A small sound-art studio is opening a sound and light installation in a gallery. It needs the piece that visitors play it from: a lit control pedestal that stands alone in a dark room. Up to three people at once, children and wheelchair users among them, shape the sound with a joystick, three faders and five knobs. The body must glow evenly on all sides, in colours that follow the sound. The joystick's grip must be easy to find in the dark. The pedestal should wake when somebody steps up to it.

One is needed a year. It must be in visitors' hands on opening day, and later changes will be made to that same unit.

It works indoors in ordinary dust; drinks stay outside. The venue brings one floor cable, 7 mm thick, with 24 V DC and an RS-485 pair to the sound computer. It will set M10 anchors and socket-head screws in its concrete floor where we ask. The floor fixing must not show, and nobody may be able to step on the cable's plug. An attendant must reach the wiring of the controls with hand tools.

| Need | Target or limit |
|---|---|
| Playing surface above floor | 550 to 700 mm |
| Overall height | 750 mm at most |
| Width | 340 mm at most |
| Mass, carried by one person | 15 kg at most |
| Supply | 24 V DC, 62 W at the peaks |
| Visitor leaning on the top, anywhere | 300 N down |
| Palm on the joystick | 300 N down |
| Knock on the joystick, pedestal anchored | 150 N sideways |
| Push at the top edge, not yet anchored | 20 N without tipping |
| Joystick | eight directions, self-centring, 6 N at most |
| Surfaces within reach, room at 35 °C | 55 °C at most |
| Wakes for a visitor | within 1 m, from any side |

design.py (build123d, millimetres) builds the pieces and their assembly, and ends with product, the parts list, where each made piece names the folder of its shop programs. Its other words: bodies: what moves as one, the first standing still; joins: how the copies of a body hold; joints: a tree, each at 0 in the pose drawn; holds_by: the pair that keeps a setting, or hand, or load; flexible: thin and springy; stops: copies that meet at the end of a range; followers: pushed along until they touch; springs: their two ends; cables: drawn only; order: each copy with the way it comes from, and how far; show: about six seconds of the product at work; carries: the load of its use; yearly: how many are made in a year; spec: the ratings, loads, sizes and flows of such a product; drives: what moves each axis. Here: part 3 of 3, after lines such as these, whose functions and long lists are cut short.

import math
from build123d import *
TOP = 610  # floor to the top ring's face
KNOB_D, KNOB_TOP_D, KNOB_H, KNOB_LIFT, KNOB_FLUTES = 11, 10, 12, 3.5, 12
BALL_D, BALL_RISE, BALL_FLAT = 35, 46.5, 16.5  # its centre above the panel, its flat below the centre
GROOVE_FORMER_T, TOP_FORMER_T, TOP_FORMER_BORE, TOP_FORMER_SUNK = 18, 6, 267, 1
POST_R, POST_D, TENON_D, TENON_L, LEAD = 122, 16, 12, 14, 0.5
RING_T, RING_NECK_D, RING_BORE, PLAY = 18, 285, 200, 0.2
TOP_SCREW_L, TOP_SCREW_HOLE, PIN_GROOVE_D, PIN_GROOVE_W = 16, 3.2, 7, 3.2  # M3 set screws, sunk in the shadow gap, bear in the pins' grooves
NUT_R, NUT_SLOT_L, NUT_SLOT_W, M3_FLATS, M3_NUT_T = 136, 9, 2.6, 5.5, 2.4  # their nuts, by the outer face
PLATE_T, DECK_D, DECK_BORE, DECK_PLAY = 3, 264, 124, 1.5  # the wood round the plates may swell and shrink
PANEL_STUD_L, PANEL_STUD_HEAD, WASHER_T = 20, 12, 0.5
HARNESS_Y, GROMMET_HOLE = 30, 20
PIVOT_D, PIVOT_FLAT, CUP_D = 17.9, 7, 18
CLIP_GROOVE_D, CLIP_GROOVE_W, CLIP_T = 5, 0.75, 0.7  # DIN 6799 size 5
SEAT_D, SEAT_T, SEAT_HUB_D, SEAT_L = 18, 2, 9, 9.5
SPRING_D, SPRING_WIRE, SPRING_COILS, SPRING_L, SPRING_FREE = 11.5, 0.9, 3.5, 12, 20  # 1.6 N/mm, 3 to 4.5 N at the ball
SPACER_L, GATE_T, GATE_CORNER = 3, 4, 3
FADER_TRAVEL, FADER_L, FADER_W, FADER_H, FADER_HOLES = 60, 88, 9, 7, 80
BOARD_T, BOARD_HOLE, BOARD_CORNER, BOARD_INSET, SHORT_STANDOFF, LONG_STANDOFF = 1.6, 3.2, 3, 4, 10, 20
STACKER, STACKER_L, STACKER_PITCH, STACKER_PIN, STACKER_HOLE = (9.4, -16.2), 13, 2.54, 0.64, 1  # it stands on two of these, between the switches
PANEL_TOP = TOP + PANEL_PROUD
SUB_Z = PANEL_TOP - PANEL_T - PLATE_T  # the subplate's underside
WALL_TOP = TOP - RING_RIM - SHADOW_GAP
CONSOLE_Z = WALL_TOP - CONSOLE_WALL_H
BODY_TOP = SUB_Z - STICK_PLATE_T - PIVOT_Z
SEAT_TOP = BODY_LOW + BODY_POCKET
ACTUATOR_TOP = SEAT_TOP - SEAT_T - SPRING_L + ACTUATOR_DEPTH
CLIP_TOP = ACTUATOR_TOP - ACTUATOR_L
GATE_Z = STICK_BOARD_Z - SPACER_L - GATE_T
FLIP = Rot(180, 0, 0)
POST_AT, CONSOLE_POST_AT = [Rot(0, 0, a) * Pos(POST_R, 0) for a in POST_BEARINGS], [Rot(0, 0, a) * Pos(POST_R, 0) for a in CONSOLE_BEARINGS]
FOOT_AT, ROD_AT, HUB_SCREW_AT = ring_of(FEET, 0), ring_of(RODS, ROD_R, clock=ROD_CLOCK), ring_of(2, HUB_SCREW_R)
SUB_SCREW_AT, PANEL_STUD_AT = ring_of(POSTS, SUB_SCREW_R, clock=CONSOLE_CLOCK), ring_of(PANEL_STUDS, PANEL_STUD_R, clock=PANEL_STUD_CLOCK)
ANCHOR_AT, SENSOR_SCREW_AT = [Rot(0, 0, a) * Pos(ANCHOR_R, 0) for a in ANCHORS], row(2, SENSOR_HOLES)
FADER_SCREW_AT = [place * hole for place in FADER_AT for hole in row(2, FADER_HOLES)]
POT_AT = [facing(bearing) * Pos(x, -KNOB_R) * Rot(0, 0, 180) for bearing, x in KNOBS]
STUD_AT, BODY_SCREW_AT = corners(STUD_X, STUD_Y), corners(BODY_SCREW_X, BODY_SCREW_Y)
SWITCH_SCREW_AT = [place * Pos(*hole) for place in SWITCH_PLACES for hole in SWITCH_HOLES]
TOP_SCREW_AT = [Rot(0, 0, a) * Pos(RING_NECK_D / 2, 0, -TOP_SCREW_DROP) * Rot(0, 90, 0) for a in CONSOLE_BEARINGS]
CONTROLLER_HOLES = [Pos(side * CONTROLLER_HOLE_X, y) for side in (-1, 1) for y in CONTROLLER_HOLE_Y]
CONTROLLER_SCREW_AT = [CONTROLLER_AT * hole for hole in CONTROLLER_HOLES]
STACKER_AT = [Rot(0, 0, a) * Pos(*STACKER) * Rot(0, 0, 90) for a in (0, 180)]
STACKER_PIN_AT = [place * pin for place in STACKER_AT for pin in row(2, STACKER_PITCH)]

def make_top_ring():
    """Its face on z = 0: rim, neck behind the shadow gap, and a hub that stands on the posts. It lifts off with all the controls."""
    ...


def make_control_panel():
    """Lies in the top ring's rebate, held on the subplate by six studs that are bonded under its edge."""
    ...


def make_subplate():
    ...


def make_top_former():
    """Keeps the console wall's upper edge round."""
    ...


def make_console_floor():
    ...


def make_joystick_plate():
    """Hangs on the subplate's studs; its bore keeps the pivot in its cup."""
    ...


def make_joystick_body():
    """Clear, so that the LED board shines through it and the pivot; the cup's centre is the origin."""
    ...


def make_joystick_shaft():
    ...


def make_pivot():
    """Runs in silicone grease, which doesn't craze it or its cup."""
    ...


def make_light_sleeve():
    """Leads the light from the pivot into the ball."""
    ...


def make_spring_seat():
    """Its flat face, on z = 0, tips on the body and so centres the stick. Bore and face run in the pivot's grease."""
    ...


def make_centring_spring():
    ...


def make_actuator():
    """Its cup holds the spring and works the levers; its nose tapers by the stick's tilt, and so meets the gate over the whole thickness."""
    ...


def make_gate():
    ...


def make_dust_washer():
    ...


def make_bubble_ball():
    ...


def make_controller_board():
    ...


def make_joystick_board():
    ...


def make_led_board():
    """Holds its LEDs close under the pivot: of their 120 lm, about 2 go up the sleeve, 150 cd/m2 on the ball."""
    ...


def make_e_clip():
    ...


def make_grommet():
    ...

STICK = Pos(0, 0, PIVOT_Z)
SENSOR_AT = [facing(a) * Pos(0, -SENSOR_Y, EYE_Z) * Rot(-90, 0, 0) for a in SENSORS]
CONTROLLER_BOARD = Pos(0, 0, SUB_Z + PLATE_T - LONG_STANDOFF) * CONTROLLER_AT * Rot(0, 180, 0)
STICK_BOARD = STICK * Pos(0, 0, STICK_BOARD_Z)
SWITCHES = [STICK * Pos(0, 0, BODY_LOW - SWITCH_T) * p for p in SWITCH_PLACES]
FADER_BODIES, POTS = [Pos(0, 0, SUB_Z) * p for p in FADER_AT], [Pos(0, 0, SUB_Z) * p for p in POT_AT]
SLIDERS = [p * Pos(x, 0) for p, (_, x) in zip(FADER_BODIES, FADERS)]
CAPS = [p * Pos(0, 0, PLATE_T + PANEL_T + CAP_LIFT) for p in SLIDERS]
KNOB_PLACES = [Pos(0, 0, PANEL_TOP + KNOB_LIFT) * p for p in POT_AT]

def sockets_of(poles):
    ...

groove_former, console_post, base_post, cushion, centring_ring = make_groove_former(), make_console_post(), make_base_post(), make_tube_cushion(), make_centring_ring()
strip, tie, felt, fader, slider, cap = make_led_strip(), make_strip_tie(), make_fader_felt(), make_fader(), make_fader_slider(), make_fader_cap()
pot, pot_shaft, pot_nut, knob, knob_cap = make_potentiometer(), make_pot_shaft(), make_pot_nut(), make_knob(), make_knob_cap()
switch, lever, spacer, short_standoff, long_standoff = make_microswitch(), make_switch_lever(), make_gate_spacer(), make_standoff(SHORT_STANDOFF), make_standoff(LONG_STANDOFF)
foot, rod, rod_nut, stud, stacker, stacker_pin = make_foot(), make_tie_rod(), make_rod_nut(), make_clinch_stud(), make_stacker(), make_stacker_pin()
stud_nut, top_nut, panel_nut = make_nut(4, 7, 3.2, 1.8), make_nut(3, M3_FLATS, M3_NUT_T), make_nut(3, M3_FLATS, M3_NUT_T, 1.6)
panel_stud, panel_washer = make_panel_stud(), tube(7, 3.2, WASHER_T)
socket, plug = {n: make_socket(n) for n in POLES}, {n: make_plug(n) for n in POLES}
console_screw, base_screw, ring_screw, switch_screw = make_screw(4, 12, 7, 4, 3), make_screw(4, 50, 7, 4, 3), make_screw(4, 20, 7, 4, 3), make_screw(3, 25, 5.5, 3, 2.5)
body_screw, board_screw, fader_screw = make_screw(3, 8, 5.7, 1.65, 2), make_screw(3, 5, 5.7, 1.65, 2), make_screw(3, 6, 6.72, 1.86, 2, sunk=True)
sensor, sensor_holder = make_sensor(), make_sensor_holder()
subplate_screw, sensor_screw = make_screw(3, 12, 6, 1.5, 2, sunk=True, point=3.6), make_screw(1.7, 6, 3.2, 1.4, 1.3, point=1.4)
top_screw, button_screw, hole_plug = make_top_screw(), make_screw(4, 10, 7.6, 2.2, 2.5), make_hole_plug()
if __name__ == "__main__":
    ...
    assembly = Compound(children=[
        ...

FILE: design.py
        *[Pos(0, 0, CONSOLE_Z + GROOVE_FORMER_T) * p * console_post for p in CONSOLE_POST_AT],  # Console post
        Pos(0, 0, WALL_TOP - TOP_FORMER_SUNK) * make_top_former(),  # Top former-1
        Pos(0, 0, CONSOLE_Z) * make_console_floor(),  # Console floor-1
        *[Pos(0, 0, CONSOLE_Z + PLATE_T) * p * rod_nut for p in ROD_AT],  # Rod nut
        Pos(0, HARNESS_Y, CONSOLE_Z + PLATE_T) * make_grommet(),  # Grommet-1
        *[Pos(0, 0, CONSOLE_Z + PLATE_T) * p * hole_plug for p in ANCHOR_AT],  # Hole plug
        *[Pos(0, 0, CONSOLE_Z) * p * FLIP * console_screw for p in CONSOLE_POST_AT],  # Console screw
        CONTROLLER_BOARD * make_controller_board(),  # Controller board-1
        *[Pos(0, 0, SUB_Z + PLATE_T) * p * FLIP * long_standoff for p in CONTROLLER_SCREW_AT],  # Long standoff
        *[CONTROLLER_BOARD * Pos(0, 0, BOARD_T) * p * board_screw for p in CONTROLLER_HOLES],  # Board screw
        *[p * sensor_holder for p in SENSOR_AT],  # Sensor holder
        *[p * sensor for p in SENSOR_AT],  # Sensor
        *[place * Pos(0, 0, BOARD_T) * p * sensor_screw for place in SENSOR_AT for p in SENSOR_SCREW_AT],  # Sensor screw
        Pos(0, 0, TOP) * make_top_ring(),  # Top ring-1
        *[Pos(0, 0, TOP) * p * Pos(0, 0, POST_R + PIN_GROOVE_D / 2 + TOP_SCREW_L - RING_NECK_D / 2) * top_screw for p in TOP_SCREW_AT],  # Top screw
        *[Pos(0, 0, TOP) * p * Pos(0, 0, NUT_R - RING_NECK_D / 2) * Rot(0, 0, 30) * FLIP * top_nut for p in TOP_SCREW_AT],  # Top nut
        Pos(0, 0, SUB_Z) * make_subplate(),  # Subplate-1
        *[Pos(0, 0, SUB_Z + PLATE_T - 0.1) * p * subplate_screw for p in SUB_SCREW_AT],  # Subplate screw
        Pos(0, 0, SUB_Z + PLATE_T) * make_control_panel(),  # Control panel-1
        *[Pos(0, 0, SUB_Z) * p * panel_stud for p in PANEL_STUD_AT],  # Panel stud
        *[Pos(0, 0, TOP - RING_T - WASHER_T) * p * panel_washer for p in PANEL_STUD_AT],  # Panel washer
        *[Pos(0, 0, TOP - RING_T - WASHER_T) * p * FLIP * panel_nut for p in PANEL_STUD_AT],  # Panel nut
        *[p * fader for p in FADER_BODIES],  # Fader
        *[p * Pos(FADER_TRAVEL / 2, 0) * slider for p in SLIDERS],  # Fader slider
        *[p * felt for p in FADER_BODIES],  # Fader felt
        *[Pos(0, 0, SUB_Z + PLATE_T - 0.04) * p * fader_screw for p in FADER_SCREW_AT],  # Fader screw
        CAPS[0] * cap,  # White cap-1
        CAPS[1] * cap,  # Blue cap-1
        CAPS[2] * cap,  # Red cap-1
        *[p * pot for p in POTS],  # Potentiometer
        *[p * pot_shaft for p in POTS],  # Pot shaft
        *[Pos(0, 0, PANEL_TOP) * p * pot_nut for p in POT_AT],  # Pot nut
        *[p * knob for p in KNOB_PLACES],  # Knob
        *[p * Pos(0, 0, KNOB_H) * knob_cap for p in KNOB_PLACES[:3]],  # Blue knob cap
        *[p * Pos(0, 0, KNOB_H) * knob_cap for p in KNOB_PLACES[3:]],  # Red knob cap
        *[Pos(0, 0, SUB_Z + PLATE_T) * p * FLIP * stud for p in STUD_AT],  # Clinch stud
        STICK * Pos(0, 0, BODY_TOP) * make_joystick_plate(),  # Joystick plate-1
        *[STICK * Pos(0, 0, BODY_TOP) * p * FLIP * stud_nut for p in STUD_AT],  # Stud nut
        STICK * make_joystick_body(),  # Joystick body-1
        *[Pos(0, 0, SUB_Z) * p * body_screw for p in BODY_SCREW_AT],  # Body screw
        STICK * make_pivot(),  # Pivot-1
        STICK * make_joystick_shaft(),  # Joystick shaft-1
        STICK * Pos(0, 0, PIVOT_FLAT) * make_light_sleeve(),  # Light sleeve-1
        Pos(0, 0, PANEL_TOP) * make_dust_washer(),  # Dust washer-1
        Pos(0, 0, PANEL_TOP + BALL_RISE) * make_bubble_ball(),  # Bubble ball-1
        STICK * Pos(0, 0, SEAT_TOP) * make_spring_seat(),  # Spring seat-1
        STICK * Pos(0, 0, SEAT_TOP - SEAT_T - SPRING_L) * make_centring_spring(),  # Centring spring-1
        STICK * Pos(0, 0, ACTUATOR_TOP) * make_actuator(),  # Actuator-1
        STICK * Pos(0, 0, CLIP_TOP - CLIP_T) * make_e_clip(),  # E-clip-1
        *[p * switch for p in SWITCHES],  # Microswitch
        *[p * lever for p in SWITCHES],  # Switch lever
        STICK_BOARD * make_joystick_board(),  # Joystick board-1
        *[STICK_BOARD * Pos(0, 0, BOARD_T) * p * stacker for p in STACKER_AT],  # Stacker
        *[STICK_BOARD * Pos(0, 0, BOARD_T) * p * stacker_pin for p in STACKER_PIN_AT],  # Stacker pin
        STICK_BOARD * Pos(0, 0, BOARD_T + STACKER_L) * make_led_board(),  # LED board-1
        *[STICK * Pos(0, 0, GATE_Z + GATE_T) * p * spacer for p in SWITCH_SCREW_AT],  # Gate spacer
        STICK * Pos(0, 0, GATE_Z) * make_gate(),  # Gate-1
        *[STICK * Pos(0, 0, GATE_Z) * p * FLIP * switch_screw for p in SWITCH_SCREW_AT],  # Switch screw
        *[p * socket[3] for p in sockets_of(3)],  # Socket 3 pole
        *[p * socket[5] for p in sockets_of(5)],  # Socket 5 pole
        *[p * socket[6] for p in sockets_of(6)],  # Socket 6 pole
        *[p * plug[3] for p in sockets_of(3)],  # Plug 3 pole
        *[p * plug[5] for p in sockets_of(5)],  # Plug 5 pole
        *[p * plug[6] for p in sockets_of(6)],  # Plug 6 pole
    ])
